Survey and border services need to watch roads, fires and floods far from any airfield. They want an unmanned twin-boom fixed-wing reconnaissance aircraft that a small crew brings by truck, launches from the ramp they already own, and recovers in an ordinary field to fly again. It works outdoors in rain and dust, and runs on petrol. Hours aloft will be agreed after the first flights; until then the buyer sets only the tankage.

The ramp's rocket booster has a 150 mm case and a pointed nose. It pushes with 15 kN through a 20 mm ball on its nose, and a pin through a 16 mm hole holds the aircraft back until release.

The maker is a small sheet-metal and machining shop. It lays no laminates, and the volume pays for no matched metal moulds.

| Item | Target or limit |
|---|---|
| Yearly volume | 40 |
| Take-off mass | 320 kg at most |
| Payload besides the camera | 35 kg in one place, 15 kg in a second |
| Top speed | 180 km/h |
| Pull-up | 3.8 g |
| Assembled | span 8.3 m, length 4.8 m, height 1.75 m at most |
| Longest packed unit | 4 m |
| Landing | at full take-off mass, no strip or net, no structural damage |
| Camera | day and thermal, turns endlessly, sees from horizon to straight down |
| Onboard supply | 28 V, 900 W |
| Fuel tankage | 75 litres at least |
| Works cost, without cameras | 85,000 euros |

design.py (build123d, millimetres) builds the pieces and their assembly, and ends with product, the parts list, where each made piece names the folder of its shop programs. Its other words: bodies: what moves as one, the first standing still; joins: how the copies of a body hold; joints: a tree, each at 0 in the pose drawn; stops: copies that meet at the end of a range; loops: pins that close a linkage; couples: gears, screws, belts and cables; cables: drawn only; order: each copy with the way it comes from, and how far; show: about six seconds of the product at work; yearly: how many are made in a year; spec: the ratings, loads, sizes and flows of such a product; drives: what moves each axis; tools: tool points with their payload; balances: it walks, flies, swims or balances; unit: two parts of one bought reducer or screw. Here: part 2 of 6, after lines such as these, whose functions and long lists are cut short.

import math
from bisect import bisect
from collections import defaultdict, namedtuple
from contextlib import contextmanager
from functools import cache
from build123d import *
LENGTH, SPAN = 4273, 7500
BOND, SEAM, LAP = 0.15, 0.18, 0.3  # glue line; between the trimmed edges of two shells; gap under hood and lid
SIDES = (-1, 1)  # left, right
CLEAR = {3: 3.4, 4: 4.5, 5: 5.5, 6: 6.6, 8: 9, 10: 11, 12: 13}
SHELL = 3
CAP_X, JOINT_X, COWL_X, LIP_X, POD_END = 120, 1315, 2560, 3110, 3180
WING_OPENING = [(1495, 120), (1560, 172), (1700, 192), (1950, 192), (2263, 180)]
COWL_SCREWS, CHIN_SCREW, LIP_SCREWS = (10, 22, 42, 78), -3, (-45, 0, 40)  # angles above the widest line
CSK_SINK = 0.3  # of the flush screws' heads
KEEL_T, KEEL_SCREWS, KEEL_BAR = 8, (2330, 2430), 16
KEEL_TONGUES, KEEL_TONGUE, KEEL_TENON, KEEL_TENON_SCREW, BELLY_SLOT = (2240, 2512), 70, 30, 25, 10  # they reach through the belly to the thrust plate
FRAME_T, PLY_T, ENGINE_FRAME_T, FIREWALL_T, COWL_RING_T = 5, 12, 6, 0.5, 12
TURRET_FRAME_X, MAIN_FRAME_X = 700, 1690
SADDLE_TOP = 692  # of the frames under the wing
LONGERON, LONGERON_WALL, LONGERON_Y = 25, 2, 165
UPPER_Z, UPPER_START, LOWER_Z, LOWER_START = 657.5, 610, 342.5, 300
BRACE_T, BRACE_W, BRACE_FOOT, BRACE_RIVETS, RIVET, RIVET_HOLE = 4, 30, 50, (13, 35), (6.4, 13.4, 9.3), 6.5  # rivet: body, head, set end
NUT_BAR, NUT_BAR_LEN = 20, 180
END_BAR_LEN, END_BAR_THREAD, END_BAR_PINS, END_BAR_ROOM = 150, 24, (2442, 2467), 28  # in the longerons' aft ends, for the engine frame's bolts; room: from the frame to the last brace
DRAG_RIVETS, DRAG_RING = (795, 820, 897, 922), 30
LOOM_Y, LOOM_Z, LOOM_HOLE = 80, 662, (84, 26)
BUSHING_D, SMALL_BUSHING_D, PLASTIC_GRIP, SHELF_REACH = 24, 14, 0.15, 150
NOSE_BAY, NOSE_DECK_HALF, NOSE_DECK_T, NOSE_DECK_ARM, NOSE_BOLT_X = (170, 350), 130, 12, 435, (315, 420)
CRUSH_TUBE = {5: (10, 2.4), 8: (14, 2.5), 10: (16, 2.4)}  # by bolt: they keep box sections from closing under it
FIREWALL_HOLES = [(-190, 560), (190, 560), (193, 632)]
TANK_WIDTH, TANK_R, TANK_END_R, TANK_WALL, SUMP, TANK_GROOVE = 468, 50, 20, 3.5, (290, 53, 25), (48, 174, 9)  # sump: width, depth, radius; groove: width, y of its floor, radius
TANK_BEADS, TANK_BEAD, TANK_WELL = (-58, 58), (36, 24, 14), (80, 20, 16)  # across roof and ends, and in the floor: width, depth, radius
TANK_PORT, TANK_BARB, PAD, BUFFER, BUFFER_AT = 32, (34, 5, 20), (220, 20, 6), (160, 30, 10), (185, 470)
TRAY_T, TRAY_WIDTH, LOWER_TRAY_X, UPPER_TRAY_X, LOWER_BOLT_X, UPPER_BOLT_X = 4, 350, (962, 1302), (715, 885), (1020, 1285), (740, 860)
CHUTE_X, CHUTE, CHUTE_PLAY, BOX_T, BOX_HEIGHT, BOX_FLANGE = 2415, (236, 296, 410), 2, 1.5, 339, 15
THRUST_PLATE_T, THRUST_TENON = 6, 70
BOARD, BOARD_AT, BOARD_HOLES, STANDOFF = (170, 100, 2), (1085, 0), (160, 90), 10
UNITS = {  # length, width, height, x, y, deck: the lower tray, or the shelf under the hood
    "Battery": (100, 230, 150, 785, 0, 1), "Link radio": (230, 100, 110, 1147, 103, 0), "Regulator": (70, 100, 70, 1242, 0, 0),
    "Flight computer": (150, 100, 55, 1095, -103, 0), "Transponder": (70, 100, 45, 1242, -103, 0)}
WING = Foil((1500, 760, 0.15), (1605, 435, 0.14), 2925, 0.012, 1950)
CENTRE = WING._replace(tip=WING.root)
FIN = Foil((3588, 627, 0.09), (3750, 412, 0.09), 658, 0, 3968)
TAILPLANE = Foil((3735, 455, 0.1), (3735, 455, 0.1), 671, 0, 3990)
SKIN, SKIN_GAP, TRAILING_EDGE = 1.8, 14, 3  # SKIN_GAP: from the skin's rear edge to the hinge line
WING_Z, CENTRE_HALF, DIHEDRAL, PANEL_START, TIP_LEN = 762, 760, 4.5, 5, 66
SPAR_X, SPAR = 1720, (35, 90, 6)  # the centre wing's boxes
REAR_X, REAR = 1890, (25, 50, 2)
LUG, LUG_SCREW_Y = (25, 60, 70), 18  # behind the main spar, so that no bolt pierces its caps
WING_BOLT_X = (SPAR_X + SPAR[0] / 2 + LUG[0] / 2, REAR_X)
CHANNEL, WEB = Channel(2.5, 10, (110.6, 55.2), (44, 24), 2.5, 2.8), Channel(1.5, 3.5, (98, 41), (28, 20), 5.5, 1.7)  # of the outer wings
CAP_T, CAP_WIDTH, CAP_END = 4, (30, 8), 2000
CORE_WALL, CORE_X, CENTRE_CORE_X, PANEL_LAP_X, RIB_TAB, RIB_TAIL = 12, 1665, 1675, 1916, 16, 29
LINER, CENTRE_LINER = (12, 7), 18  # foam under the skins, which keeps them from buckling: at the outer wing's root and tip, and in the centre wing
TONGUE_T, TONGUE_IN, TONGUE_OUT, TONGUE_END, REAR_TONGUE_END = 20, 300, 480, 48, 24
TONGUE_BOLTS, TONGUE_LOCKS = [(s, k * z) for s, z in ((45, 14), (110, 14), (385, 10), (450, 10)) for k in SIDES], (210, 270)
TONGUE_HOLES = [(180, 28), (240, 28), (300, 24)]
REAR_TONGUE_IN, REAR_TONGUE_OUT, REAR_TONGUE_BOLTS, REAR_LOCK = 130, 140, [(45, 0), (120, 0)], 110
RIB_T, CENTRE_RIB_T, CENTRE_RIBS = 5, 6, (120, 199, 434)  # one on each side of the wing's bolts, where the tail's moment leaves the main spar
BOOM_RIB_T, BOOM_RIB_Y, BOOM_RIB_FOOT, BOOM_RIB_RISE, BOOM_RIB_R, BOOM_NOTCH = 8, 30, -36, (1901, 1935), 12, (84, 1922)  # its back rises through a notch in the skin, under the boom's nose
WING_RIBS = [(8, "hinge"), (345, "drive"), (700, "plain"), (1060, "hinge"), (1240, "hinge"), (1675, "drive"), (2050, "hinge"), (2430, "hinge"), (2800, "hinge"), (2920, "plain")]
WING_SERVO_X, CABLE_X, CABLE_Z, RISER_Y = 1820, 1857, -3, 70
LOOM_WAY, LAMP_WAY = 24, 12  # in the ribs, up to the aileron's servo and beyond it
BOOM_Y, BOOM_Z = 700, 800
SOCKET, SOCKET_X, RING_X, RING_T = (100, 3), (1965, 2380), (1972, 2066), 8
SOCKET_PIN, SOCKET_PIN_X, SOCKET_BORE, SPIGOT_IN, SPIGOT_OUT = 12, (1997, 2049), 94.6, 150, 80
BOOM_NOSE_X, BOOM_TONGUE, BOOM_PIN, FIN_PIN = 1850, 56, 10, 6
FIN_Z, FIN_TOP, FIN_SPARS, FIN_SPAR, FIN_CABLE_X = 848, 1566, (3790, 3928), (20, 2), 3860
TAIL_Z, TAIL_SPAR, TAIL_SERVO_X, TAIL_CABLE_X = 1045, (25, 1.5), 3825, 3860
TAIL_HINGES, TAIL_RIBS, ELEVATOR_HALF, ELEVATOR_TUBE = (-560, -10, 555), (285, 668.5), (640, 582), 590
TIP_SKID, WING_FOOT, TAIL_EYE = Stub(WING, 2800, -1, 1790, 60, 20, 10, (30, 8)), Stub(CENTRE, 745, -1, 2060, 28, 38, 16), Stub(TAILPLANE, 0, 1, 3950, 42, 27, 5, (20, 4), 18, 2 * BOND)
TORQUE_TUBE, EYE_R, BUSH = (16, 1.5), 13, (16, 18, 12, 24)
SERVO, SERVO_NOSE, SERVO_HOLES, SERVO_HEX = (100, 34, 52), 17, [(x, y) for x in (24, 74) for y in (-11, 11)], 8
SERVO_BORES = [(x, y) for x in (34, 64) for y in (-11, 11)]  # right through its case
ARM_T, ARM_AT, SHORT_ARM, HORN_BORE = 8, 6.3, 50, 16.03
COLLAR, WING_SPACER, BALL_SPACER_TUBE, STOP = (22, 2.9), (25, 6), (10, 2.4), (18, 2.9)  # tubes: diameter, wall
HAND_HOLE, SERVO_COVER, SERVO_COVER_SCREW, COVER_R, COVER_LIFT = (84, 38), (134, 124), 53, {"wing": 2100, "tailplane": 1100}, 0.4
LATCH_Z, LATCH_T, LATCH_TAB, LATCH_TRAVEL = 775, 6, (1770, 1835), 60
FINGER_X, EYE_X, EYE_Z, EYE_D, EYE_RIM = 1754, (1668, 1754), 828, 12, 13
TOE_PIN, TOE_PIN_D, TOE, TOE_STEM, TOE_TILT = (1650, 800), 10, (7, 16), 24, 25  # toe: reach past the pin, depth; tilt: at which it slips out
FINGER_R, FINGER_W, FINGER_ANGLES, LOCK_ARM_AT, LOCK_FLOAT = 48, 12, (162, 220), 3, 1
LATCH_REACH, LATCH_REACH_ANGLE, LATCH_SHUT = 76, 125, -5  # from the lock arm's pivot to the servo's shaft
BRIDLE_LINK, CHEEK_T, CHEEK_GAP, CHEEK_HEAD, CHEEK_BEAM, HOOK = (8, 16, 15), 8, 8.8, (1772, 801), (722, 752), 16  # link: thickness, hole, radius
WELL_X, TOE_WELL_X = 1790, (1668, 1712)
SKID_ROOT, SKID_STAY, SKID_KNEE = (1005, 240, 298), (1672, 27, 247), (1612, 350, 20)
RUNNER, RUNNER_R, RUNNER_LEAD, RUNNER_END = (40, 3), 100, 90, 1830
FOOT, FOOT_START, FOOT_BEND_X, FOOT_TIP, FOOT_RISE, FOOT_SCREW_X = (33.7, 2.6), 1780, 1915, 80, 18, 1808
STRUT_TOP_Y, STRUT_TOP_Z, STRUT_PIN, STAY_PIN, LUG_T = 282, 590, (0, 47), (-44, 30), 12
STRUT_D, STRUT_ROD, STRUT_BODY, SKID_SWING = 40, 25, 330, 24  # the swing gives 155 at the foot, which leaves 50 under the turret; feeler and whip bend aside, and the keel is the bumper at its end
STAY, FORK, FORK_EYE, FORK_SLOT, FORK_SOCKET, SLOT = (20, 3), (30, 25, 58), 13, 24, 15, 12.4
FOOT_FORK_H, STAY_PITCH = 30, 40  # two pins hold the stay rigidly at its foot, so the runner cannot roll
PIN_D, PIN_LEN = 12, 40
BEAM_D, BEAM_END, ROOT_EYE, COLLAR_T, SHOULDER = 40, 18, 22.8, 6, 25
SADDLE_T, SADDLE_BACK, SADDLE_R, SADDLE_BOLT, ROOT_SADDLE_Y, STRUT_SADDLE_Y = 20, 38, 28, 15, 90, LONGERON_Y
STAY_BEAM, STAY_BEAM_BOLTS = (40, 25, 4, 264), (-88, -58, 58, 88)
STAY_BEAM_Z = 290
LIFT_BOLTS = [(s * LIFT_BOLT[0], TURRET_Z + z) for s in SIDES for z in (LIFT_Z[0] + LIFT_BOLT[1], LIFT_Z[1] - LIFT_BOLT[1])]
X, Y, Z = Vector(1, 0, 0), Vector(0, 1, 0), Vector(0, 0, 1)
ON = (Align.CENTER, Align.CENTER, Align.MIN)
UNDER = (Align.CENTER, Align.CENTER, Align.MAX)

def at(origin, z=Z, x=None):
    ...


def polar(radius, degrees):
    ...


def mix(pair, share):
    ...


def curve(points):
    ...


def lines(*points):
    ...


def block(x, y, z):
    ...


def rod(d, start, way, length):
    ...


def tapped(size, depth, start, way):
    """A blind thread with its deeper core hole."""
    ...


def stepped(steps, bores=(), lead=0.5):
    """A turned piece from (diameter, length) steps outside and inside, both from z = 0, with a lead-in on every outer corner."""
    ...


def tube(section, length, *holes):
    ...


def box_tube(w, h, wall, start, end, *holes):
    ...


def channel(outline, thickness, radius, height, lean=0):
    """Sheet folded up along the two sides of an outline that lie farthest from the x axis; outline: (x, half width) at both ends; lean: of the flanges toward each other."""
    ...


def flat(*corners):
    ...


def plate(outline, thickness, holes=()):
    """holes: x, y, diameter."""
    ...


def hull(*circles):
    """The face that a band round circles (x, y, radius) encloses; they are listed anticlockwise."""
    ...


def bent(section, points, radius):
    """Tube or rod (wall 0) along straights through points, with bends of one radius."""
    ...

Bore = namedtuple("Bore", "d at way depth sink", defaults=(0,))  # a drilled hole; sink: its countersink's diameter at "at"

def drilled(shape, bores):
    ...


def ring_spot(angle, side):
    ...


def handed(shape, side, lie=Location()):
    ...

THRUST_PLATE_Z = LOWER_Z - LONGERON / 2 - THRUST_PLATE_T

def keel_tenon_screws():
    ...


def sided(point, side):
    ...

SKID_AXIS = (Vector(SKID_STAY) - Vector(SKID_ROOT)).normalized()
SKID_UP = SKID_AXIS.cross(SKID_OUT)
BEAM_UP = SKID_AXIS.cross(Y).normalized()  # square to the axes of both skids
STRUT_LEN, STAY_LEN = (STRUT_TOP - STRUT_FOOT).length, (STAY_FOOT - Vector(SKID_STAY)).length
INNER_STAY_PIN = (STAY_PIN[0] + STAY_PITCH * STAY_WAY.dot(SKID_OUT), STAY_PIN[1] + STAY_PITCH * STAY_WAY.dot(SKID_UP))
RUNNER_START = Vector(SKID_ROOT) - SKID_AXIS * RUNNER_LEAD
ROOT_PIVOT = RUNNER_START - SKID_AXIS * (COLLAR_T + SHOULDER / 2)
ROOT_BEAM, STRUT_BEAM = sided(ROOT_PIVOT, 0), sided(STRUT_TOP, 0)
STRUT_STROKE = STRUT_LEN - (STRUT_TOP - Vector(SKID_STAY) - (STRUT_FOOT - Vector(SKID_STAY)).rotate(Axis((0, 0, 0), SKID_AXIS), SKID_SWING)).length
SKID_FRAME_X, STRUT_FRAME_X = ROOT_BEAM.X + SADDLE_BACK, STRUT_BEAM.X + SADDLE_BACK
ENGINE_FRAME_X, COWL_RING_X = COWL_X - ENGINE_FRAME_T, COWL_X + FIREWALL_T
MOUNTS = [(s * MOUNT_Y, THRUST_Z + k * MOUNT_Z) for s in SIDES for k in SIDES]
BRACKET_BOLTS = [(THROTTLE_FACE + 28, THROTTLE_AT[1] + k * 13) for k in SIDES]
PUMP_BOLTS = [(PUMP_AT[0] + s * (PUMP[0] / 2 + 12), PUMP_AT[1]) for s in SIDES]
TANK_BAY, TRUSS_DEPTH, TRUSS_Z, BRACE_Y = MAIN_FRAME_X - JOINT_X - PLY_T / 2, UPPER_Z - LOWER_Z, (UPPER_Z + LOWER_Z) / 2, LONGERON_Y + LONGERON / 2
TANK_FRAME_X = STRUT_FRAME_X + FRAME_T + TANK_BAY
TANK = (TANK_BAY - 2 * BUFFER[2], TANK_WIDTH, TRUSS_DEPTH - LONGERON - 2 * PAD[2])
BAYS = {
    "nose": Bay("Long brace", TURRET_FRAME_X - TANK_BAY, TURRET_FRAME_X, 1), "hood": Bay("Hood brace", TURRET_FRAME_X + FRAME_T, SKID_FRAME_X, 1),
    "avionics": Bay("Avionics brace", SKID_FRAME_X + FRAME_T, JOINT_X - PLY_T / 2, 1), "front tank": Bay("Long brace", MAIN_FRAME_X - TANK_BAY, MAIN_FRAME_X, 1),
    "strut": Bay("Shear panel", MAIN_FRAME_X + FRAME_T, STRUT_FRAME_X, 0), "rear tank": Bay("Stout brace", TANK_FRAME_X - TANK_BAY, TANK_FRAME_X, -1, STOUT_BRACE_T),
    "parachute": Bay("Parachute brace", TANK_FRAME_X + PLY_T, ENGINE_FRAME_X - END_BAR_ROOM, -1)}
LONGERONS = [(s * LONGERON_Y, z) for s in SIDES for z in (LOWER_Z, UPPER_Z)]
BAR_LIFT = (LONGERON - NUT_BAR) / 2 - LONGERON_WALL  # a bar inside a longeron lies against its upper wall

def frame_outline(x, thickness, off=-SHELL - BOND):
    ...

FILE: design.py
def frame(x, thickness, windows, holes=(), passed=True, mortise=False):
    """windows: y, z, width, height, radius; holes: y, z, diameter; passed: longerons and looms run through it; mortise: for the thrust plate."""
    with BuildPart() as part:
        with BuildSketch():
            add(frame_outline(x, thickness))
            if WING_OPENING[0][0] < x < WING_OPENING[-1][0]:
                with Locations((0, SADDLE_TOP + 100)):
                    Rectangle(600, 200, mode=Mode.SUBTRACT)
            for y, z, w, h, r in windows:
                with Locations((y, z)):
                    RectangleRounded(w, h, r, mode=Mode.SUBTRACT)
            if mortise:
                with Locations((0, THRUST_PLATE_Z + THRUST_PLATE_T / 2)):
                    Rectangle(THRUST_TENON + 2 * BOND, THRUST_PLATE_T + 2 * BOND, mode=Mode.SUBTRACT)
                    with GridLocations(THRUST_TENON - 6, 0, 2, 1):  # its corners are relieved
                        Circle(PLY_T / 2, mode=Mode.SUBTRACT)
            if passed:
                with Locations(LONGERONS):
                    Rectangle(LONGERON + 2 * BOND, LONGERON + 2 * BOND, mode=Mode.SUBTRACT)
                with Locations((-LOOM_Y, LOOM_Z), (LOOM_Y, LOOM_Z)):
                    SlotOverall(*LOOM_HOLE, mode=Mode.SUBTRACT)
            for y, z, d in holes:
                with Locations((y, z)):
                    Circle(d / 2, mode=Mode.SUBTRACT)
        extrude(amount=thickness)
    return part.part


BIG_WINDOW = (0, 492, 300, 280, 60)
FUEL_WAY = (0, LOOM_Z, BUSHING_D)


def saddle_bolts(y, beam):
    return [(s * y, beam.Z + k * SADDLE_BOLT) for s in SIDES for k in SIDES]


def make_turret_frame():
    windows = [(0, 470, 180, 290, 30), (-200, 470, 56, 170, 26), (200, 470, 56, 170, 26)]
    return frame(TURRET_FRAME_X, FRAME_T, windows, [(y, z, CLEAR[6]) for y, z in LIFT_BOLTS])


def make_skid_frame():
    return frame(SKID_FRAME_X, FRAME_T, [BIG_WINDOW], [(y, z, CLEAR[8]) for y, z in saddle_bolts(ROOT_SADDLE_Y, ROOT_BEAM)])


def make_joint_frame():
    """It shuts the tanks' vapour off from the electrics; the looms are puttied into their slots."""
    return frame(JOINT_X - PLY_T / 2, PLY_T, [])


def make_main_frame():
    return frame(MAIN_FRAME_X, FRAME_T, [BIG_WINDOW], [FUEL_WAY, *((y, STAY_BEAM_Z, CLEAR[8]) for y in STAY_BEAM_BOLTS)])


def make_strut_frame():
    return frame(STRUT_FRAME_X, FRAME_T, [(0, 470, 280, 280, 70)], [FUEL_WAY, *((y, z, CLEAR[8]) for y, z in saddle_bolts(STRUT_SADDLE_Y, STRUT_BEAM))])


def make_tank_frame():
    return frame(TANK_FRAME_X, PLY_T, [(-85, 495, 130, 240, 50)], [FUEL_WAY, *((y, z, CLEAR[5]) for y, z in PUMP_BOLTS)], mortise=True)


def firewall_holes():
    return [*((y, z, CLEAR[10]) for y, z in MOUNTS), *((y, z + BAR_LIFT, CLEAR[10]) for y, z in LONGERONS), *((y, z, BUSHING_D) for y, z in FIREWALL_HOLES), *((y, z, CLEAR[5]) for y, z in BRACKET_BOLTS)]


def make_engine_frame():
    return frame(ENGINE_FRAME_X, ENGINE_FRAME_T, [(0, 590, 150, 190, 50), (0, 420, 260, 110, 50)], firewall_holes(), passed=False, mortise=True)


def make_firewall():
    with BuildPart() as wall:
        with BuildSketch():
            add(frame_outline(COWL_X, FIREWALL_T, -SHELL - 1))
            for y, z, d in firewall_holes():
                with Locations((y, z)):
                    Circle(d / 2, mode=Mode.SUBTRACT)
        extrude(amount=FIREWALL_T)
    return wall.part


def make_cowl_ring():
    lying = Location(Plane.YZ.offset(COWL_RING_X)).inverse()
    with BuildPart() as ring:
        with BuildSketch():
            add(frame_outline(COWL_RING_X, COWL_RING_T))
            add(frame_outline(COWL_RING_X, COWL_RING_T, -SHELL - 16), mode=Mode.SUBTRACT)
        extrude(amount=COWL_RING_T)
        for point, n in (ring_spot(angle, s) for angle in (*COWL_SCREWS, CHIN_SCREW) for s in SIDES):
            add(lying * rod(4, point, -n, 25), mode=Mode.SUBTRACT)
    return ring.part


def upright(d, z, reach=60):
    """A hole along y through a sawn piece that runs along z."""
    return rod(d, (0, reach, z), -Y, 2 * reach)


def sleeved_hole(size, z, way=Y):
    """A bolt's hole through a box section; the wall toward way lets a crush tube in."""
    return rod(CLEAR[size], Z * z, -way, 60).fuse(rod(CRUSH_TUBE[size][0] + 0.5, Z * z, way, 60))


def make_crush_tube(size, height, wall):
    return tube(CRUSH_TUBE[size], height - wall)


def bay_rivets(bay):
    """x and z of the rivets at both ends of its brace."""
    ends = [(x + way * d, way) for x, way in ((bay.front, 1), (bay.rear, -1)) for d in BRACE_RIVETS[:1 + abs(bay.rise)]]
    return [(x, TRUSS_Z + up * TRUSS_DEPTH / 2) for x, way in ends for up in ([-way * bay.rise] if bay.rise else SIDES)]


def longeron_rivets(level):
    return [x for bay in BAYS.values() for x, z in bay_rivets(bay) if z == level] + [*DRAG_RIVETS] * (level == LOWER_Z)


def longeron(start, level, bolts, *holes):
    """The rivets' holes go through both walls, so it serves either side."""
    rivets = [rod(RIVET_HOLE, (LONGERON, 0, x), -X, 2 * LONGERON) for x in longeron_rivets(level)]
    return box_tube(LONGERON, LONGERON, LONGERON_WALL, start, ENGINE_FRAME_X, *rivets, *(upright(4, x) for x in END_BAR_PINS), *(sleeved_hole(5, x) for x in bolts), *holes)


def make_upper_longeron():
    return longeron(UPPER_START, UPPER_Z, UPPER_BOLT_X, *(rod(CLEAR[10], (0, LONGERON, x), -Y, LONGERON) for x in WING_BOLT_X), rod(CLEAR[6], (0, LONGERON, CHUTE_X), -Y, LONGERON))


def make_lower_longeron():
    return longeron(LOWER_START, LOWER_Z, NOSE_BOLT_X + LOWER_BOLT_X)


def bay_holes(bay):
    """From the bay's middle, as for a brace that climbs aft."""
    return [((x - (bay.front + bay.rear) / 2) * (bay.rise or 1), z - TRUSS_Z, RIVET_HOLE) for x, z in bay_rivets(bay)]


def make_brace(name):
    """It aims at the corners of its bay, and the frames stop against its ends."""
    bay = BAYS[name]
    a, h = (bay.rear - bay.front) / 2, TRUSS_DEPTH / 2
    side = BRACE_W / 2 * math.hypot(a, h) / a
    end = [(a, h - side), (a, h + LONGERON / 2), (a - BRACE_FOOT, h + LONGERON / 2), (a - BRACE_FOOT, h * (1 - BRACE_FOOT / a) + side)]
    with BuildSketch() as outline:
        Polygon(*end, *((-x, -y) for x, y in end), align=None)
        fillet([v for v in outline.vertices() if abs(v.X) < a - 1], 6)
    return plate(outline.sketch, bay.thickness, bay_holes(bay))


def make_shear_panel():
    """With ways for the strut beam and the vent's hose."""
    bay = BAYS["strut"]
    middle = (bay.front + bay.rear) / 2
    ways = [(STRUT_BEAM.X - middle, STRUT_BEAM.Z - TRUSS_Z, BEAM_D + 4), (0, -30, 70), (0, -108, 50)]
    return plate(Rectangle(bay.rear - bay.front, TRUSS_DEPTH + LONGERON), BRACE_T, bay_holes(bay) + ways)


def make_drag_plate():
    """Riveted inside a lower longeron, it takes the skid's drag from the root beam, so that none bends the skid frame."""
    front, rear = ((x, LOWER_Z, LONGERON / 2) for x in (DRAG_RIVETS[0], DRAG_RIVETS[-1]))
    outline = hull(front, (ROOT_BEAM.X, ROOT_BEAM.Z, DRAG_RING), rear)
    return plate(outline, BRACE_T, [(ROOT_BEAM.X, ROOT_BEAM.Z, BEAM_D + 0.4), *((x, LOWER_Z, RIVET_HOLE) for x in DRAG_RIVETS)])


def thrust_plate_sinks():
    return [Bore(CLEAR[4], Vector(x, 0, THRUST_PLATE_T), -Z, THRUST_PLATE_T, 8.96 + 2 * CSK_SINK) for x in keel_tenon_screws()]


def make_thrust_plate():
    """It leads the booster's thrust from the keel into both lower longerons, and its lift and the keel's landing load into two frames."""
    front = TANK_FRAME_X + PLY_T
    middle, length = (front + ENGINE_FRAME_X) / 2, ENGINE_FRAME_X - front
    with BuildSketch() as outline:
        with Locations((middle, 0)):
            Rectangle(length, 2 * BRACE_Y)
            with GridLocations(160, 172, 2, 2):
                RectangleRounded(120, 104, 40, mode=Mode.SUBTRACT)
        with Locations(((TANK_FRAME_X + COWL_X) / 2, 0)):
            Rectangle(COWL_X - TANK_FRAME_X - 1, THRUST_TENON)
        for x in KEEL_TONGUES:
            add(slot(x - KEEL_TENON / 2, x + KEEL_TENON / 2, KEEL_T), mode=Mode.SUBTRACT)
    return drilled(plate(outline.sketch, THRUST_PLATE_T), thrust_plate_sinks())


def make_nut_bar():
    """With room for the rivets' set ends."""
    middle = mix(WING_BOLT_X, 0.5)
    with BuildPart() as bar:
        Box(NUT_BAR, NUT_BAR, NUT_BAR_LEN)
        for x in WING_BOLT_X:
            add(upright(10, x - middle), mode=Mode.SUBTRACT)
        for x in (x for x in longeron_rivets(UPPER_Z) if abs(x - middle) < NUT_BAR_LEN / 2):
            add(rod(11, (NUT_BAR, 0, x - middle), -X, 2 * NUT_BAR), mode=Mode.SUBTRACT)
    return bar.part


def make_end_bar():
    """Bonded and pinned in a longeron's aft end, and tapped for the engine frame's bolt and the parachute pack's screw; with room for the rivets' set ends."""
    with BuildPart() as bar:
        Box(NUT_BAR, NUT_BAR, END_BAR_LEN, align=UNDER)
        add(tapped(10, END_BAR_THREAD, (0, 0, 0), -Z), mode=Mode.SUBTRACT)
        for d, x in ((6, CHUTE_X), *((4, x) for x in END_BAR_PINS)):
            add(upright(d, x - ENGINE_FRAME_X), mode=Mode.SUBTRACT)
        for x in (x for x in longeron_rivets(LOWER_Z) if x > CHUTE_X):
            add(rod(11, (NUT_BAR, 0, x - ENGINE_FRAME_X), -X, 2 * NUT_BAR), mode=Mode.SUBTRACT)
    return bar.part


def tank_body(inset=0.0):
    """Its shoulders lie on the lower longerons, its sump hangs between them, and a groove in each side clears the brace. Beads stiffen its roof and ends, and the pick-up's well its floor."""
    length, width, height = (size - 2 * inset for size in TANK)
    groove_w, floor, groove_r = TANK_GROOVE
    with BuildPart() as body:
        with BuildSketch(Plane.YZ) as section:
            RectangleRounded(width, height, TANK_R - inset)
            with Locations((0, -SUMP[1])):
                RectangleRounded(SUMP[0] - 2 * inset, height, SUMP[2] - inset)
            fillet([v for v in section.vertices() if abs(abs(v.X) + inset - SUMP[0] / 2) < 0.01 and abs(v.Y + height / 2) < 0.01], 6 + inset)
        extrude(amount=length / 2, both=True)
        fillet([e for face in body.faces().filter_by(Plane.YZ) for e in face.edges()], TANK_END_R - inset)
        with BuildSketch(Plane((0, 0, 0), Y, (TANK_BAY, 0, TRUSS_DEPTH))):
            with Locations([(s * (floor - inset + 50), 0) for s in SIDES]):
                RectangleRounded(100, groove_w + 2 * inset, groove_r + inset)
        extrude(amount=TANK_BAY, both=True, mode=Mode.SUBTRACT)
        fillet(body.edges(Select.NEW), groove_r - inset)
        with BuildSketch(Plane.XZ):
            with Locations([(x, TANK[2] / 2) for x in TANK_BEADS] + [Pos(k * TANK[0] / 2, -SUMP[1] / 2) * Rot(0, 0, 90) for k in SIDES]):
                RectangleRounded(TANK_BEAD[0] + 2 * inset, 2 * (TANK_BEAD[1] + inset), TANK_BEAD[2] + inset)
        extrude(amount=TANK_WIDTH, both=True, mode=Mode.SUBTRACT)
        fillet(body.edges(Select.NEW), 7 - inset)
        well_w, well_depth, well_r = TANK_WELL
        half, sole = SUMP[0] / 2 - SUMP[2] - 8 - inset, -height / 2 - SUMP[1]
        add(rounded_box((inset - well_w / 2, well_w / 2 - inset), (-half, half), (sole - well_depth, sole + 2 * well_r), well_r - inset))
        fillet(body.edges(Select.NEW), 1.5 + inset)
    return body.part


def tank_bores():
    """Its one opening, in the roof."""
    return [Bore(TANK_PORT, Z * (TANK[2] / 2 + 2), -Z, 12)]


def make_fuel_tank():
    return drilled(tank_body() - tank_body(TANK_WALL), tank_bores())


def make_tank_pad(size):
    with BuildPart() as pad:
        with BuildSketch():
            RectangleRounded(*size[:2], 3)
        extrude(amount=size[2])
    return pad.part


def unit_holes(name):
    length, width, _, x, y, _ = UNITS[name]
    return [(x + i * (length / 2 + 7), y + k * (width / 2 - 8)) for i in SIDES for k in SIDES]


def board_holes():
    return [(BOARD_AT[0] + i * BOARD_HOLES[0] / 2, BOARD_AT[1] + k * BOARD_HOLES[1] / 2) for i in SIDES for k in SIDES]


def tray(span, bolts, windows, holes):
    """windows: x, y, length, width."""
    with BuildSketch() as outline:
        with Locations((mix(span, 0.5), 0)):
            RectangleRounded(span[1] - span[0], TRAY_WIDTH, 10)
        for x, y, length, width in windows:
            with Locations((x, y)):
                RectangleRounded(length, width, 10, mode=Mode.SUBTRACT)
    return plate(outline.sketch, TRAY_T, holes + [(x, s * LONGERON_Y, CLEAR[5]) for x in bolts for s in SIDES])


def make_lower_tray():
    """Every unit's screws lie under the hatch."""
    units = {name: unit for name, unit in UNITS.items() if not unit[5]}
    windows = [(x, y, length - 20, width - 36) for length, width, _, x, y, _ in units.values()]
    return tray(LOWER_TRAY_X, LOWER_BOLT_X, windows, [(*p, 4) for name in units for p in unit_holes(name)] + [(*p, 3) for p in board_holes()])


def make_upper_tray():
    """The payload's second place, with eight M4 holes; it lifts out through the hood's opening."""
    middle = mix(UPPER_TRAY_X, 0.5)
    return tray(UPPER_TRAY_X, UPPER_BOLT_X, [(middle, y, 90, 70) for y in (-95, 0, 95)], [(middle + k * 65, y, 4) for k in SIDES for y in (-120, -40, 40, 120)])


BOX_HALF, BOX_END_X = LONGERON_Y - LONGERON / 2 - BOND, CHUTE[0] / 2 + CHUTE_PLAY
CHUTE_Z = THRUST_PLATE_Z + THRUST_PLATE_T + BOX_T


def make_parachute_box():
    """One side with half of the floor."""
    reach = BOX_END_X + BOX_FLANGE
    with BuildPart() as box:
        add(channel(((-reach, BOX_HALF), (reach, BOX_HALF)), BOX_T, BOX_T, BOX_HEIGHT))
        add(block((-reach, reach), (-BOX_HALF, BOND), (0, BOX_HEIGHT)), mode=Mode.SUBTRACT)
        with BuildSketch(Plane.XZ):
            with Locations((0, BOX_HEIGHT / 2)):
                RectangleRounded(CHUTE[0] - 50, BOX_HEIGHT - 110, 40)
        extrude(amount=200, both=True, mode=Mode.SUBTRACT)
        with BuildSketch():
            RectangleRounded(CHUTE[0] - 40, CHUTE[1] - 110, 30)
            with GridLocations(2 * (BOX_END_X + BOX_T + BOX_FLANGE), 0, 2, 1):  # it goes down past the engine's nuts
                RectangleRounded(2 * BOX_FLANGE, 2 * (BOX_HALF - BOX_FLANGE), 5)
        extrude(amount=BOX_T, mode=Mode.SUBTRACT)
    return box.part


def make_parachute_box_end():
    """With a hand hole, which reaches the fuel pump and the engine's nuts."""
    half, height = BOX_HALF - BOX_T - BOND, BOX_HEIGHT - 4 * BOX_T
    with BuildPart() as wall:
        add(channel(((0, half), (height, half)), BOX_T, BOX_T, BOX_FLANGE))
        with BuildSketch():
            with Locations((height / 2, 0)):
                RectangleRounded(150, 220, 50)
        extrude(amount=BOX_T, mode=Mode.SUBTRACT)
    return wall.part


def make_power_board():
    with BuildPart() as board:
        with BuildSketch():
            Rectangle(*BOARD[:2])
            with GridLocations(*BOARD_HOLES, 2, 2):
                Circle(1.6, mode=Mode.SUBTRACT)
        extrude(amount=BOARD[2])
    return board.part


# ======== Skids
def saddle(top, screw_way):
    with BuildPart() as piece:
        with BuildSketch() as outline:
            with Locations(((SADDLE_BACK - SADDLE_R) / 2, (top - SADDLE_R) / 2)):
                Rectangle(SADDLE_BACK + SADDLE_R, top + SADDLE_R)
            fillet(outline.vertices().group_by(Axis.X)[0], 16)
            Circle(BEAM_D / 2 + 0.1, mode=Mode.SUBTRACT)
        extrude(amount=SADDLE_T)
        add(rod(CLEAR[8], Z * (SADDLE_T / 2), screw_way, SADDLE_R), mode=Mode.SUBTRACT)
        for k in SIDES:
            add(tapped(8, 13, (SADDLE_BACK, k * SADDLE_BOLT, SADDLE_T / 2), -X), mode=Mode.SUBTRACT)
    return piece.part


def make_root_saddle():
    return saddle(SADDLE_R, Y)


def make_strut_saddle():
    """Its top bears on the upper longeron, between the wing's bolts."""
    return saddle(UPPER_Z - LONGERON / 2 - BOND - STRUT_TOP_Z, -X)


BEAM_LIE = at((0, 0, 0), BEAM_UP, Y)  # a beam lies along its own x, with both pivots level
BEAM_SKEW = math.degrees(math.asin(-SKID_AXIS.Y))


def beam_cuts(pivot_y, width, reach, slot):
    """What the mill takes from a beam's ends: (place, from x, from y, to y) with the pivot's axis along y."""
    cuts = [(-reach, width / 2, 45), (-reach, -45, -width / 2)] + [(-reach - SLOT / 2, -SLOT / 2, SLOT / 2)] * slot
    return [(at((s * pivot_y, 0, 0), Z, (s * polar(1, BEAM_SKEW)[0], -polar(1, BEAM_SKEW)[1], 0)), *cut) for s in SIDES for cut in cuts]


def beam(pivot_y, saddle_y, width, reach, bore, slot, screw_side):
    inward = (BEAM_LIE.inverse() * Pos(-screw_side)).position
    with BuildPart() as bar:
        add(rod(BEAM_D, (-pivot_y - BEAM_END, 0, 0), X, 2 * (pivot_y + BEAM_END)))
        for place, x0, y0, y1 in beam_cuts(pivot_y, width, reach, slot):
            with BuildSketch(Plane(place)):
                with Locations((x0 + 45, (y0 + y1) / 2)):
                    RectangleRounded(90, y1 - y0, 5.5)
            extrude(amount=BEAM_D, both=True, mode=Mode.SUBTRACT)
            add(place * rod(bore, (0, -BEAM_D, 0), Y, 2 * BEAM_D), mode=Mode.SUBTRACT)
        for s in SIDES:
            add(tapped(8, 19, X * (s * saddle_y) - inward * (BEAM_D / 2 + 1), inward), mode=Mode.SUBTRACT)
    return bar.part


ROOT_BEAM_ENDS, STRUT_BEAM_ENDS = (ROOT_PIVOT.Y, ROOT_EYE, 28, False), (STRUT_TOP_Y, FORK[0], 20, True)


def make_root_beam():
    y, width, reach, slot = ROOT_BEAM_ENDS
    return beam(y, ROOT_SADDLE_Y, width, reach, BUSH[1], slot, Z)


def make_strut_beam():
    y, width, reach, slot = STRUT_BEAM_ENDS
    return beam(y, STRUT_SADDLE_Y, width, reach, PIN_D + 0.1, slot, -X)


def make_stay_beam():
    w, h, wall, length = STAY_BEAM
    return box_tube(w, h, wall, -length / 2, length / 2, *(sleeved_hole(8, y, X) for y in STAY_BEAM_BOLTS))


def make_stay_lug():
    top = (STAY_BEAM_Z - STAY_BEAM[1] / 2 - SKID_STAY[2]) / SKID_UP.Z - 0.45
    with BuildPart() as lug:
        with BuildSketch():
            Circle(14)
            with Locations((0, top / 2)):
                Rectangle(28, top)
            Circle(PIN_D / 2 + 0.05, mode=Mode.SUBTRACT)
        extrude(amount=LUG_T)
    return lug.part


def runner_path(side):
    return [sided(p, side) for p in (RUNNER_START, SKID_ROOT, SKID_KNEE, (RUNNER_END, *SKID_KNEE[1:]))]


def make_runner(side):
    with BuildPart() as runner:
        add(bent(RUNNER, runner_path(side), RUNNER_R))
        add(rod(CLEAR[6], sided((FOOT_SCREW_X, *SKID_KNEE[1:]), side) - Y * 30, Y, 60), mode=Mode.SUBTRACT)
    return runner.part


def foot_path():
    run, rise = polar(FOOT_TIP, FOOT_RISE)
    return [(FOOT_START, 0, 0), (FOOT_BEND_X, 0, 0), (FOOT_BEND_X + run, 0, rise)]


def make_skid_foot():
    with BuildPart() as foot:
        add(bent(FOOT, foot_path(), RUNNER_R))
        add(rod(CLEAR[6], (FOOT_SCREW_X, -30, 0), Y, 60), mode=Mode.SUBTRACT)
    return foot.part


def make_runner_plug():
    return stepped([(RUNNER[0] - 2 * RUNNER[1] - 0.1, 20), (RUNNER[0], COLLAR_T)], [(12, 20 + COLLAR_T)])


def make_foot_lug():
    with BuildPart() as lug:
        with BuildSketch():
            add(hull((20, 12, 8), (*STRUT_PIN, 14), (*STAY_PIN, 14), (-24, 10, 6)))
            add(hull((*STAY_PIN, 14), (*INNER_STAY_PIN, 14)))
            fillet(vertices().sort_by_distance(Vector(STAY_PIN) + Y * 14)[0], 20)
            SlotOverall(RUNNER[0] + 6.6, RUNNER[0] + 1, mode=Mode.SUBTRACT)  # the runner crosses it on the skew
            with Locations(STRUT_PIN, STAY_PIN, INNER_STAY_PIN):
                Circle(PIN_D / 2 + 0.05, mode=Mode.SUBTRACT)
        extrude(amount=LUG_T)
    return lug.part


def make_stay_fork(h=FORK[1], pins=(0,)):
    w, length = FORK[0], FORK[2] + pins[-1]
    with BuildPart() as fork:
        with Locations((0, 0, -FORK_EYE)):
            Box(w, h, length, align=ON)
        with BuildSketch(Plane.XZ):
            with Locations((0, pins[-1] + FORK_SLOT - length / 2)):
                RectangleRounded(SLOT, length, 5.5)
        extrude(amount=h, both=True, mode=Mode.SUBTRACT)
        for z in pins:
            add(rod(PIN_D + 0.1, (-w, 0, z), X, 2 * w), mode=Mode.SUBTRACT)
        add(rod(STAY[0] + 0.1, (0, 0, length - FORK_EYE), -Z, FORK_SOCKET), mode=Mode.SUBTRACT)
    return fork.part


def make_stay_foot_fork():
    return make_stay_fork(FOOT_FORK_H, (0, STAY_PITCH))


STAY_START = FORK[2] - FORK_EYE - FORK_SOCKET + 0.05


def make_stay():
    return tube(STAY, STAY_LEN - 2 * STAY_START - STAY_PITCH, upright(3, 60))  # vent for welding


def strut_cylinder():
    with BuildPart() as cylinder:
        add(Pos(0, 0, 28) * stepped([(STRUT_D, STRUT_BODY - 28)], [(0, 8), (STRUT_ROD + 0.1, STRUT_BODY - 36)], 3))
        with BuildSketch(Plane.YZ):
            add(hull((0, 0, 14), (0, 18, 13)))
            Circle(PIN_D / 2 + 0.05, mode=Mode.SUBTRACT)
        extrude(amount=LUG_T / 2, both=True)
    return cylinder.part

def strut_rod():
    with BuildPart() as piston:
        with BuildSketch(Plane.YZ):
            add(hull((0, 0, 14), (0, 22, 13)))
            Circle(PIN_D / 2 + 0.05, mode=Mode.SUBTRACT)
        extrude(amount=FORK[0] / 2, both=True)
        with Locations((0, 0, 22)):
            Box(SLOT, 40, 40, align=UNDER, mode=Mode.SUBTRACT)
        add(rod(STRUT_ROD, (0, 0, 28), Z, STRUT_LEN - STRUT_STROKE - 28 - 36))
    return piston.part


# ======== Flying surfaces: x as in the aircraft, y along the span, z through the thickness
def foil_point(foil, section, w, off):
    """w runs from -1 at the lower trailing edge through 0 at the nose to 1 at the upper."""
    lead, chord, ratio = section

    def on(w):
        u = w * w
        half = 5 * ratio * chord * (0.2969 * abs(w) - 0.126 * u - 0.3516 * u ** 2 + 0.2843 * u ** 3 - 0.1036 * u ** 4)  # NACA four-digit thickness
        mean = 4 * foil.camber * u * (foil.hinge - lead - chord * u)
        return Vector(lead + chord * u, 0, mean + math.copysign(half + u * TRAILING_EDGE / 2, w))
    run = (on(w + 1e-5) - on(w - 1e-5)).normalized()
    return on(w) + Vector(-run.Z, 0, run.X) * off


def foil_side(foil, s, up, x0=0, x1=LENGTH, off=0.0):
    ends = []
    for section in (foil.root, foil.tip):
        reach = [math.sqrt(min(max((x - section[0]) / section[1], 0), 1)) for x in (x0, x1)]
        ends.append([foil_point(foil, section, up * mix(reach, k / 16), off) for k in range(17)])
    return [mix(pair, s / foil.span) + Y * s for pair in zip(*ends)]


def foil_z(foil, s, x, up):
    return foil_side(foil, s, up, x1=x)[-1].Z


def foil_wire(foil, s, x0=0, x1=LENGTH, off=0.0):
    a, b = (foil_side(foil, s, up, x0, x1, off) for up in SIDES)
    return Wire([curve(a), *lines(a[-1], b[-1]), curve(b[::-1]), *(lines(b[0], a[0]) if x0 else [])])


def foil_body(foil, span, x0=0, x1=LENGTH, off=0.0):
    return Solid.make_loft([foil_wire(foil, s, x0, x1, off) for s in span], ruled=True)


def skin(foil, span, up):
    wires = []
    for s in span:
        a, b = ([nose + Z * (up * SEAM / 2), *rest] for nose, *rest in (foil_side(foil, s, up, 0, foil.hinge - SKIN_GAP, off) for off in (0, -SKIN)))
        wires.append(Wire([curve(a), *lines(a[-1], b[-1]), curve(b[::-1]), *lines(b[0], a[0])]))
    return Solid.make_loft(wires, ruled=True)


def under_skin(foil, s, up, depth):
    """The skin's inside from ahead of the main spar to its rear edge, and a glue line and that depth further in."""
    return foil_side(foil, s, up, 0, foil.hinge - SKIN_GAP, -SKIN - BOND - depth)[6:]


def between(a, b):
    return Wire([curve(a), *lines(a[-1], b[-1]), curve(b[::-1]), *lines(b[0], a[0])])


def skin_bore(d, x, s, up):
    return Bore(d, Vector(x, s, up * 70), Z * -up, 65)


def linkage_bores(s, servo_x, hinge, d=56, shift=0):
    """In a lower skin, for the servo's arm and the horn."""
    y = s + ARM_AT + ARM_T / 2
    return [skin_bore(d, servo_x, y + shift, -1), skin_bore(40, hinge - SKIN_GAP, y, -1)]


def hand_hole(x, s, up):
    """Two cuts of a hole saw, long enough for a servo."""
    return [skin_bore(HAND_HOLE[0], x + k * HAND_HOLE[1] / 2, s, up) for k in SIDES]


def hatch_in_skin(x, s, up):
    return [*hand_hole(x, s, up), *(skin_bore(8.3, x, s + k * SERVO_COVER_SCREW, up) for k in SIDES)]


def stub_seat(size, side=1):
    """The middle of a stub's sole: x along the chord, y off the skin."""
    a, b = (Vector(size.x + k, side * size.s, foil_z(size.foil, size.s, size.x + k, size.up)) for k in SIDES)
    way = (b - a).normalized()
    n = way.cross(Y) * size.up
    return Plane(origin=(a + b) / 2 + n * size.bond, x_dir=way, z_dir=way.cross(n))


def peg_bores(size):
    seat, (distance, hole) = stub_seat(size), size.pegs
    return [Bore(hole, seat.from_local_coords((k * distance / 2, 3, 0)), -seat.y_dir, 8) for k in SIDES]


def cover_place(foil, x, s, up, side=1):
    """On the skin's outside, in the middle of a servo's hatch."""
    def on(dx, ds):
        section = curve(foil_side(foil, s + ds, up, 0, foil.hinge - SKIN_GAP))
        return sided(section.closest_points(Vector(x + dx, s + ds, foil_z(foil, s + ds, x + dx, up)))[0], side)
    chord, span = on(50, 0) - on(-50, 0), on(0, SERVO_COVER_SCREW) - on(0, -SERVO_COVER_SCREW)
    return at(on(0, 0), chord.cross(span) * (up * side), chord)


def cover_arc(radius, half, off=0.0):
    return [Vector(x, 0, math.sqrt((radius + off) ** 2 - x * x) - radius) for x in (half * k / 4 for k in range(-4, 5))]


def cover_bores():
    return [Bore(CLEAR[4], Vector(0, k * SERVO_COVER_SCREW, 4), -Z, 6) for k in SIDES]


def make_servo_cover(kind):
    a, b = (cover_arc(COVER_R[kind], SERVO_COVER[0] / 2, off) for off in (0, SKIN))
    with BuildPart() as cover:
        extrude(Face(Wire([curve(a), *lines(a[-1], b[-1]), curve(b[::-1]), *lines(b[0], a[0])])), amount=SERVO_COVER[1] / 2, both=True)
    return drilled(cover.part, cover_bores())


LATCH_PIVOT = (FINGER_X + FINGER_R, 0)
LATCH_SERVO = tuple(a + b for a, b in zip(LATCH_PIVOT, polar(LATCH_REACH, LATCH_REACH_ANGLE)))
LATCH_SERVO_SCREWS = [(LATCH_SERVO[0] + u, LATCH_SERVO[1] + v) for u, v in SERVO_HOLES]
FLAP_DRIVE, AILERON_DRIVE = (s for s, kind in WING_RIBS if kind == "drive")
WING_BOLTS = [(x, s * LONGERON_Y) for x in WING_BOLT_X for s in SIDES]
LOCKS = [(x, s * (CENTRE_HALF - y)) for x, ys in ((SPAR_X, TONGUE_LOCKS), (REAR_X, [REAR_LOCK])) for y in ys for s in SIDES]
BLOCK_S = TAIL_Z - FIN_Z
WING_HATCHES = [(WING_SERVO_X - 39, s - 70, -1) for s in (FLAP_DRIVE, AILERON_DRIVE)]  # x, s, skin
TAIL_HATCH = (TAIL_SERVO_X + 33, TAIL_HINGES[1] - 37, 1)
SKINS = {  # foil, span, and holes by side
    "wing": (WING, (PANEL_START, WING.span), {1: [], -1: [
        *linkage_bores(FLAP_DRIVE, WING_SERVO_X - 11, WING.hinge, 68, 8), *linkage_bores(AILERON_DRIVE, WING_SERVO_X, WING.hinge), *(bore for hatch in WING_HATCHES for bore in hatch_in_skin(*hatch)),
        *peg_bores(TIP_SKID)]}),
    "centre": (CENTRE, (-CENTRE_HALF, CENTRE_HALF), {
        1: [*hand_hole(WELL_X, 0, 1), *(skin_bore(56, x, 0, 1) for x in TOE_WELL_X), *(skin_bore(*BOOM_NOTCH, s * BOOM_Y, 1) for s in SIDES),
            *(skin_bore(22, x, y, 1) for x, y in WING_BOLTS), *(skin_bore(16, x, y, 1) for x, y in LOCKS),
            *(skin_bore(8, x, y, 1) for x, y in [LATCH_SERVO, *LATCH_SERVO_SCREWS[1:]])],
        -1: [*(skin_bore(27, x, y, -1) for x, y in WING_BOLTS), *(skin_bore(36, CABLE_X, s * RISER_Y, -1) for s in SIDES),
             skin_bore(60, FINGER_X - 12, -4, -1), skin_bore(60, SPAR_X - 20, 0, -1), *hand_hole(LATCH_SERVO[0] + 36, LATCH_SERVO[1] + 2, -1)]}),
    "fin": (FIN, (0, FIN.span), {up: [skin_bore(12, FIN_CABLE_X, BLOCK_S, up), *(skin_bore(16, x, BLOCK_S, up) for x in FIN_SPARS)] for up in SIDES}),
    "tailplane": (TAILPLANE, (-TAILPLANE.span, TAILPLANE.span), {1: [*hatch_in_skin(*TAIL_HATCH), *peg_bores(TAIL_EYE)], -1: linkage_bores(TAIL_HINGES[1], TAIL_SERVO_X, TAILPLANE.hinge)})}


def drilled_skin(kind, up):
    foil, span, bores = SKINS[kind]
    return drilled(skin(foil, span, up), bores[up])


def make_wing_skin(side, up):
    return handed(drilled_skin("wing", up), side)


def make_centre_skin(up):
    return drilled_skin("centre", up)


def make_fin_skin(up):
    return drilled_skin("fin", up)


def make_tailplane_skin(up):
    return drilled_skin("tailplane", up)


def rib_outline(foil, s, kind):
    """Flat, with the section's z along y. A plain rib ends ahead of the control surface's nose, the others carry an eye for it."""
    rear = foil.hinge - SKIN_GAP
    with BuildSketch() as outline:
        a, b = ([(p.X, p.Z) for p in foil_side(foil, s, up, 0, rear, -SKIN - BOND)] for up in SIDES)
        add(Face(Wire([curve(a), *lines(a[-1], b[-1]), curve(b[::-1])])))
        if kind == "plain":
            with Locations((foil.hinge - foil_z(foil, s, foil.hinge, 1) - 4, 0)):
                Rectangle(100, 200, align=(Align.MIN, Align.CENTER), mode=Mode.SUBTRACT)
        elif kind in ("hinge", "drive"):
            Polygon((rear - 2, a[-1][1] + 1), (foil.hinge + 3, 2 - EYE_R), (foil.hinge + 3, EYE_R - 2), (rear - 2, b[-1][1] - 1), align=None)
            with Locations((foil.hinge, 0)):
                Circle(EYE_R)
                Circle(BUSH[1] / 2, mode=Mode.SUBTRACT)
    return outline.sketch


def window(foil, s, x0, x1, rim=10):
    """A lightening hole between two centres that follows the section."""
    heights = [(x, foil_z(foil, s, x, -1), foil_z(foil, s, x, 1)) for x in (x0, x1)]
    return hull(*((x, (low + high) / 2, min((high - low) / 2 - rim, 24)) for x, low, high in heights))


def slot(x0, x1, height, z=0):
    """For a member that is glued in."""
    return Pos((x0 + x1) / 2, z) * Face.make_rect(x1 - x0 + 2 * BOND, height + 2 * BOND)


def rib(outline, thickness, cuts, holes):
    with BuildSketch() as sketch:
        add(outline)
        for cut in cuts:
            add(cut, mode=Mode.SUBTRACT)
    return plate(sketch.sketch, thickness, holes)


def servo_holes(x, y, way):
    """For a servo whose case runs that way along x from its shaft."""
    return [(x, y, 16), *((x + way * u, y + v, CLEAR[4]) for u, v in SERVO_HOLES)]


def servo_threads(x, way):
    """For a servo whose screws go in from its back."""
    return [(x, 0, 16), *((x + way * u, v, 4) for u, v in SERVO_BORES)]


WEB_X, REAR_WEB_X = SPAR_X - TONGUE_T / 2, REAR_X - TONGUE_T / 2  # the webs' rear faces
BOX_X = (WEB_X + BOND, REAR_WEB_X - WEB.thickness - BOND)  # between the webs
SPAR_SPAN, INNER_RIBS = (WING_RIBS[0][0] + RIB_T + BOND, WING_RIBS[-1][0] - BOND), WING_RIBS[1:-1]


def spar_size(pair, s):
    return mix(pair, s / WING.span)


def tail_height(kind):
    return RIB_TAB if kind == "plain" else RIB_TAIL


def make_wing_rib(number):
    """The end ribs close the wing's two cells; the others stand between the webs and the liners, on tabs that set their stations."""
    s, kind = WING_RIBS[number]
    lined = (spar_size(LINER, s) + BOND) * ((s, kind) in INNER_RIBS)
    cuts = [window(WING, s, SPAR_X + 48, CABLE_X - 48, 10 + lined)] * (kind != "drive")
    with BuildSketch() as outline:
        if not lined:
            add(rib_outline(WING, s + RIB_T, kind))
        else:
            (front, rear), half = BOX_X, tail_height(kind) / 2
            add(Face(between(*([(p.X, p.Z) for p in under_skin(WING, s + RIB_T, up, lined)] for up in SIDES))))
            with Locations(((front + rear) / 2, 0)):
                Rectangle(rear - front, 200, mode=Mode.INTERSECT)
            with Locations((rear, WEB.z)):
                Rectangle(REAR_WEB_X + 4 - rear, 2 * half, align=(Align.MIN, Align.CENTER))
            if kind != "plain":
                Polygon((REAR_WEB_X + 4, WEB.z - half), (WING.hinge, 1 - EYE_R), (WING.hinge, EYE_R - 1), (REAR_WEB_X + 4, WEB.z + half), align=None)
                with Locations((WING.hinge, 0)):
                    Circle(EYE_R)
                    Circle(BUSH[1] / 2, mode=Mode.SUBTRACT)
            if s > TONGUE_OUT:
                with Locations((WEB_X, CHANNEL.z)):
                    Rectangle(2 * CHANNEL.thickness, RIB_TAB)
    if s < TONGUE_OUT:
        cuts.append(slot(WEB_X, WEB_X + TONGUE_T, 2 * mix((tongue_half(SPAR), TONGUE_END / 2), s / TONGUE_OUT) + 1, CHANNEL.z * s / TONGUE_OUT))
    if s < REAR_TONGUE_OUT:
        cuts += [slot(REAR_WEB_X, REAR_WEB_X + TONGUE_T, 2 * tongue_half(REAR)), window(WING, s, WING.root[0] + 50, CORE_X)]
    return rib(outline.sketch, RIB_T, cuts, [(CABLE_X, CABLE_Z, LAMP_WAY if s > AILERON_DRIVE else LOOM_WAY)] + (servo_threads(WING_SERVO_X, -1) if kind == "drive" else []))


CENTRE_BOX_X = (CENTRE_CORE_X + BOND, PANEL_LAP_X - BOND)


def spar_slots():
    return [slot(x - w / 2, x + w / 2, h) for x, (w, h, _) in ((SPAR_X, SPAR), (REAR_X, REAR))]


def centre_rib(thickness, *extras, cuts):
    """From the nose's core to the trailing panel's lap."""
    with BuildSketch() as outline:
        add(rib_outline(CENTRE, 0, "full"))
        with Locations((mix(CENTRE_BOX_X, 0.5), 0)):
            Rectangle(CENTRE_BOX_X[1] - CENTRE_BOX_X[0], 200, mode=Mode.INTERSECT)
        for extra in extras:
            add(extra)
    return rib(outline.sketch, thickness, [*spar_slots(), *cuts], [(CABLE_X, CABLE_Z, 28)])


def make_centre_rib():
    return centre_rib(CENTRE_RIB_T, cuts=[slot(*LATCH_TAB, LATCH_T, LATCH_Z + LATCH_T / 2 - WING_Z)])


def make_boom_rib():
    """Its tongue carries the boom's socket on two rings and two dowels, and keeps its full depth into the rib."""
    axis, (foot, top), end = BOOM_Z - WING_Z, BOOM_RIB_RISE, RING_X[1] + RING_T + 4
    low, high, roof = axis - BOOM_TONGUE / 2, axis + BOOM_TONGUE / 2, foil_z(CENTRE, 0, foot, 1) - SKIN - 1
    throat = (SOCKET_X[0] - 3, low)
    with BuildSketch() as arm:
        Polygon((foot, BOOM_RIB_FOOT), (PANEL_LAP_X + 2, BOOM_RIB_FOOT), throat, (end, low), (end, high), (top, high), (foot, roof), align=None)
        fillet(arm.vertices().sort_by_distance(throat)[0], BOOM_RIB_R)
        with Locations([(x, axis) for x in SOCKET_PIN_X]):
            Circle(SOCKET_PIN / 2, mode=Mode.SUBTRACT)
    return centre_rib(BOOM_RIB_T, arm.sketch, cuts=[window(CENTRE, 0, 1775, 1808)])


def centre_spar(x, section, holes):
    locks = [rod(CLEAR[8], (0, section[1], y), -Y, section[1]) for lock_x, y in LOCKS if lock_x == x]
    return box_tube(*section, -CENTRE_HALF, CENTRE_HALF, *holes, *locks)


def make_main_spar():
    """The lugs' screws pass its webs on the neutral axis, with their heads inside."""
    return centre_spar(SPAR_X, SPAR, [sleeved_hole(8, s * LONGERON_Y + k * LUG_SCREW_Y, -X) for s in SIDES for k in SIDES])


def make_wing_lug():
    """It stands on the spacer, level with the spar's underside."""
    with BuildPart() as lug:
        Box(*LUG, align=ON)
        add(rod(CLEAR[10], (0, 0, 0), Z, LUG[2]), mode=Mode.SUBTRACT)
        for k in SIDES:
            add(rod(8, (-LUG[0], k * LUG_SCREW_Y, SPAR[1] / 2), X, 2 * LUG[0]), mode=Mode.SUBTRACT)
    return lug.part


def make_rear_spar():
    return centre_spar(REAR_X, REAR, [sleeved_hole(10, s * LONGERON_Y) for s in SIDES])


def spacer_length(section):
    return WING_Z - section[1] / 2 - UPPER_Z - LONGERON / 2


def make_wing_spacer(section):
    return tube(WING_SPACER, spacer_length(section))


def web(size, tabs, bolts):
    """A tapered channel whose flanges are bonded to both skins; tabs: station and height of each rib's slot."""
    with BuildPart() as part:
        add(channel([(s, spar_size(size.depth, s) / 2) for s in SPAR_SPAN], size.thickness, size.radius, 50, size.lean))
        with BuildSketch(Plane.XZ):
            Polygon(*[(s, spar_size(size.flange, s)) for s in (0, SPAN / 2)], (SPAN / 2, 80), (0, 80), align=None)
        extrude(amount=60, both=True, mode=Mode.SUBTRACT)
        with BuildSketch():
            for s, height in tabs:
                add(slot(s, s + RIB_T, height))
            with Locations(bolts):
                Circle(CLEAR[8] / 2)
        extrude(amount=size.thickness, mode=Mode.SUBTRACT)
    return part.part


def make_wing_spar():
    return web(CHANNEL, [(s, RIB_TAB) for s, _ in INNER_RIBS if s > TONGUE_OUT], TONGUE_BOLTS)


def make_spar_cap():
    """Bonded inside a flange, against the web's bend."""
    length = CAP_END - SPAR_SPAN[0]
    return plate(flat((0, 0), (length, 0), (length, CAP_WIDTH[1]), (0, CAP_WIDTH[0])), CAP_T)


def cap_place(up):
    """On the wing spar, as that is made."""
    root, tip = (Vector(s, up * spar_size(CHANNEL.depth, s) / 2) for s in SPAR_SPAN)
    along = (tip - root).normalized()
    flange = Z.rotate(Axis((0, 0, 0), along), up * CHANNEL.lean)
    inward = along.cross(flange) * up
    bend = (CHANNEL.radius + CHANNEL.thickness) * math.tan(math.radians(45 + CHANNEL.lean / 2))
    return at(root + along * BOND + flange * bend + inward * (CHANNEL.thickness + BOND + CAP_T * (up < 0)), inward * up, along)


def make_rear_web():
    return web(WEB, [(s, tail_height(kind)) for s, kind in INNER_RIBS], REAR_TONGUE_BOLTS)


def nose_of(foil, span, x, off=0.0):
    return foil_body(foil, span, x1=x + 30, off=off) & block((0, x), (-SPAN, SPAN), (-100, 100))


def hollow_nose(foil, span, wall, x):
    inner = [(lead + 2 * wall, chord - 10 * wall, (chord * ratio - 2 * (wall + SKIN)) / (chord - 10 * wall)) for lead, chord, ratio in foil[:2]]
    return nose_of(foil._replace(root=inner[0], tip=inner[1]), (span[0] + wall, span[1] - wall), x)


def core_hollow(x):
    return hollow_nose(WING, SPAR_SPAN, CORE_WALL, x)


def centre_core_hollow():
    """With a gap for the latch's cheeks."""
    gap = CHEEK_GAP / 2 + CHEEK_T + 2
    return built(hollow_nose(CENTRE, (-CENTRE_HALF, CENTRE_HALF), CENTRE_LINER, CENTRE_CORE_X + 1), block((TOE_PIN[0] - HOOK - 2, CENTRE_CORE_X + 1), (-gap, gap), (-200, 200)))


def make_nose_core(side):
    """Both skins are bonded on it, which shuts the nose's cell and keeps its shape"""
    with BuildPart() as core:
        add(nose_of(WING, SPAR_SPAN, CORE_X, -SKIN - BOND))
        add(core_hollow(CORE_X + 1), mode=Mode.SUBTRACT)
    return handed(core.part, side)


def make_centre_nose_core():
    return built(nose_of(CENTRE, (-CENTRE_HALF, CENTRE_HALF), CENTRE_CORE_X, -SKIN - BOND), less=[centre_core_hollow()])


def liner(foil, span, box, up, depths, cuts):
    """Foam that follows a skin's inside between two stations and two walls; depths: at both stations."""
    with BuildPart() as part:
        add(Solid.make_loft([between(under_skin(foil, s, up, 0), under_skin(foil, s, up, depth)) for s, depth in zip(span, depths)], ruled=True))
        add(block(box, (-SPAN, SPAN), (-100, 100)), mode=Mode.INTERSECT)
        for cut in cuts:
            add(cut, mode=Mode.SUBTRACT)
    return part.part


def way_through(d, x, s):
    return rod(d, (x, s, -100), Z, 200)


def make_wing_liner(side, up):
    """Bonded on ribs and webs, and the skin on it. The lower one is open at the servos' hatches, nuts and arms."""
    ways = [way_through(max(bore.d + 3, 24), bore.at.X, bore.at.Y) for bore in SKINS["wing"][2][up] if bore.at.X < BOX_X[1]]
    return handed(liner(WING, SPAR_SPAN, BOX_X, up, [spar_size(LINER, s) for s in SPAR_SPAN], ways), side)


BAY_EDGES = [(y + CENTRE_RIB_T / 2, next_y - CENTRE_RIB_T / 2) for y, next_y in zip((-CENTRE_RIBS[0], *CENTRE_RIBS), CENTRE_RIBS)] + [(CENTRE_RIBS[-1] + CENTRE_RIB_T / 2, BOOM_Y - BOOM_RIB_Y - BOOM_RIB_T / 2)]
LATCH_BAY, BOLT_BAY, *OUTER_BAYS = BAY_EDGES


def centre_liner(bay, up, cuts):
    """About the middle of its bay; it lies on the main spar, from the nose's core to the trailing panel."""
    half = (bay[1] - bay[0]) / 2 - BOND
    spar = block((SPAR_X - SPAR[0] / 2 - BOND, SPAR_X + SPAR[0] / 2 + BOND), (-SPAN, SPAN), (-SPAR[1] / 2 - BOND, SPAR[1] / 2 + BOND))
    return liner(CENTRE, (-half, half), CENTRE_BOX_X, up, (CENTRE_LINER, CENTRE_LINER), [spar, *cuts])


def make_latch_liner():
    """Open over the latch."""
    with BuildSketch(Plane.XY.offset(-100)) as ways:
        with Locations((mix(SPAR_FACES, 0.5) - 6, 0)):
            RectangleRounded(SPAR_FACES[1] - SPAR_FACES[0] - 10, 2 * (LATCH_BAY[1] - 22), 12)
        with Locations((SPAR_X, 0)):
            Rectangle(120, CHEEK_GAP + 2 * CHEEK_T + 4)
    return centre_liner(LATCH_BAY, 1, [extrude(ways.sketch, amount=200)])


def make_bolt_liner():
    return centre_liner(BOLT_BAY, 1, [way_through(34, x, 0) for x in WING_BOLT_X])


def make_bay_liner(up):
    """The upper one has ways for the tongues' screws, to both sides so that it serves either wing."""
    ways = {(x, k * round(abs(y) - mix(OUTER_BAYS[1], 0.5), -1)) for x, y in LOCKS for k in SIDES if up > 0}
    return centre_liner(OUTER_BAYS[0], up, [way_through(20, x, y) for x, y in sorted(ways)])


def tongue_half(section):
    return section[1] / 2 - section[2] - 0.2


def tongue(section, web_size, inward, outward, end, bolts, locks, holes=()):
    """Kinked by the dihedral; x runs out along the outer wing, where it is bonded and screwed to its web."""
    half, level = tongue_half(section), Rot(0, 0, -DIHEDRAL)
    inner = [(level * Pos(x, y)).position for x, y in ((0, half), (12 - inward, half), (-inward, half - 4), (-inward, 4 - half), (12 - inward, -half), (0, -half))]
    outline = flat(*((p.X, p.Y) for p in inner), *((outward, web_size.z + k * end / 2) for k in SIDES))
    with BuildPart() as part:
        add(plate(outline, TONGUE_T, [*((s, web_size.z + z, 8) for s, z in bolts), *((s, web_size.z * s / outward, d) for s, d in holes)]))
        for y in locks:
            add(level * tapped(8, 17, (-y, half, TONGUE_T / 2), -Y), mode=Mode.SUBTRACT)
    return part.part


def make_main_tongue():
    return tongue(SPAR, CHANNEL, TONGUE_IN, TONGUE_OUT, TONGUE_END, TONGUE_BOLTS, TONGUE_LOCKS, TONGUE_HOLES)


def make_rear_tongue():
    return tongue(REAR, WEB, REAR_TONGUE_IN, REAR_TONGUE_OUT, REAR_TONGUE_END, REAR_TONGUE_BOLTS, [REAR_LOCK])


def boom_beds():
    """In the trailing panel: a trough for each socket, and ahead of it a pocket for the ribs."""
    half = BOOM_RIB_Y + BOOM_RIB_T / 2 + 0.5
    with BuildPart() as beds:
        with BuildSketch(Plane.YZ.offset(WING.hinge - SKIN_GAP)):
            with Locations([(s * BOOM_Y, BOOM_Z - WING_Z + 30) for s in SIDES]):
                SlotCenterToCenter(60, SOCKET[0] + 2 * BOND, rotation=90)
        extrude(amount=400)
        for s in SIDES:
            add(block((PANEL_LAP_X - 50, SOCKET_X[0]), (s * BOOM_Y - half, s * BOOM_Y + half), (BOOM_RIB_FOOT - 0.5, 100)))
    return beds.part
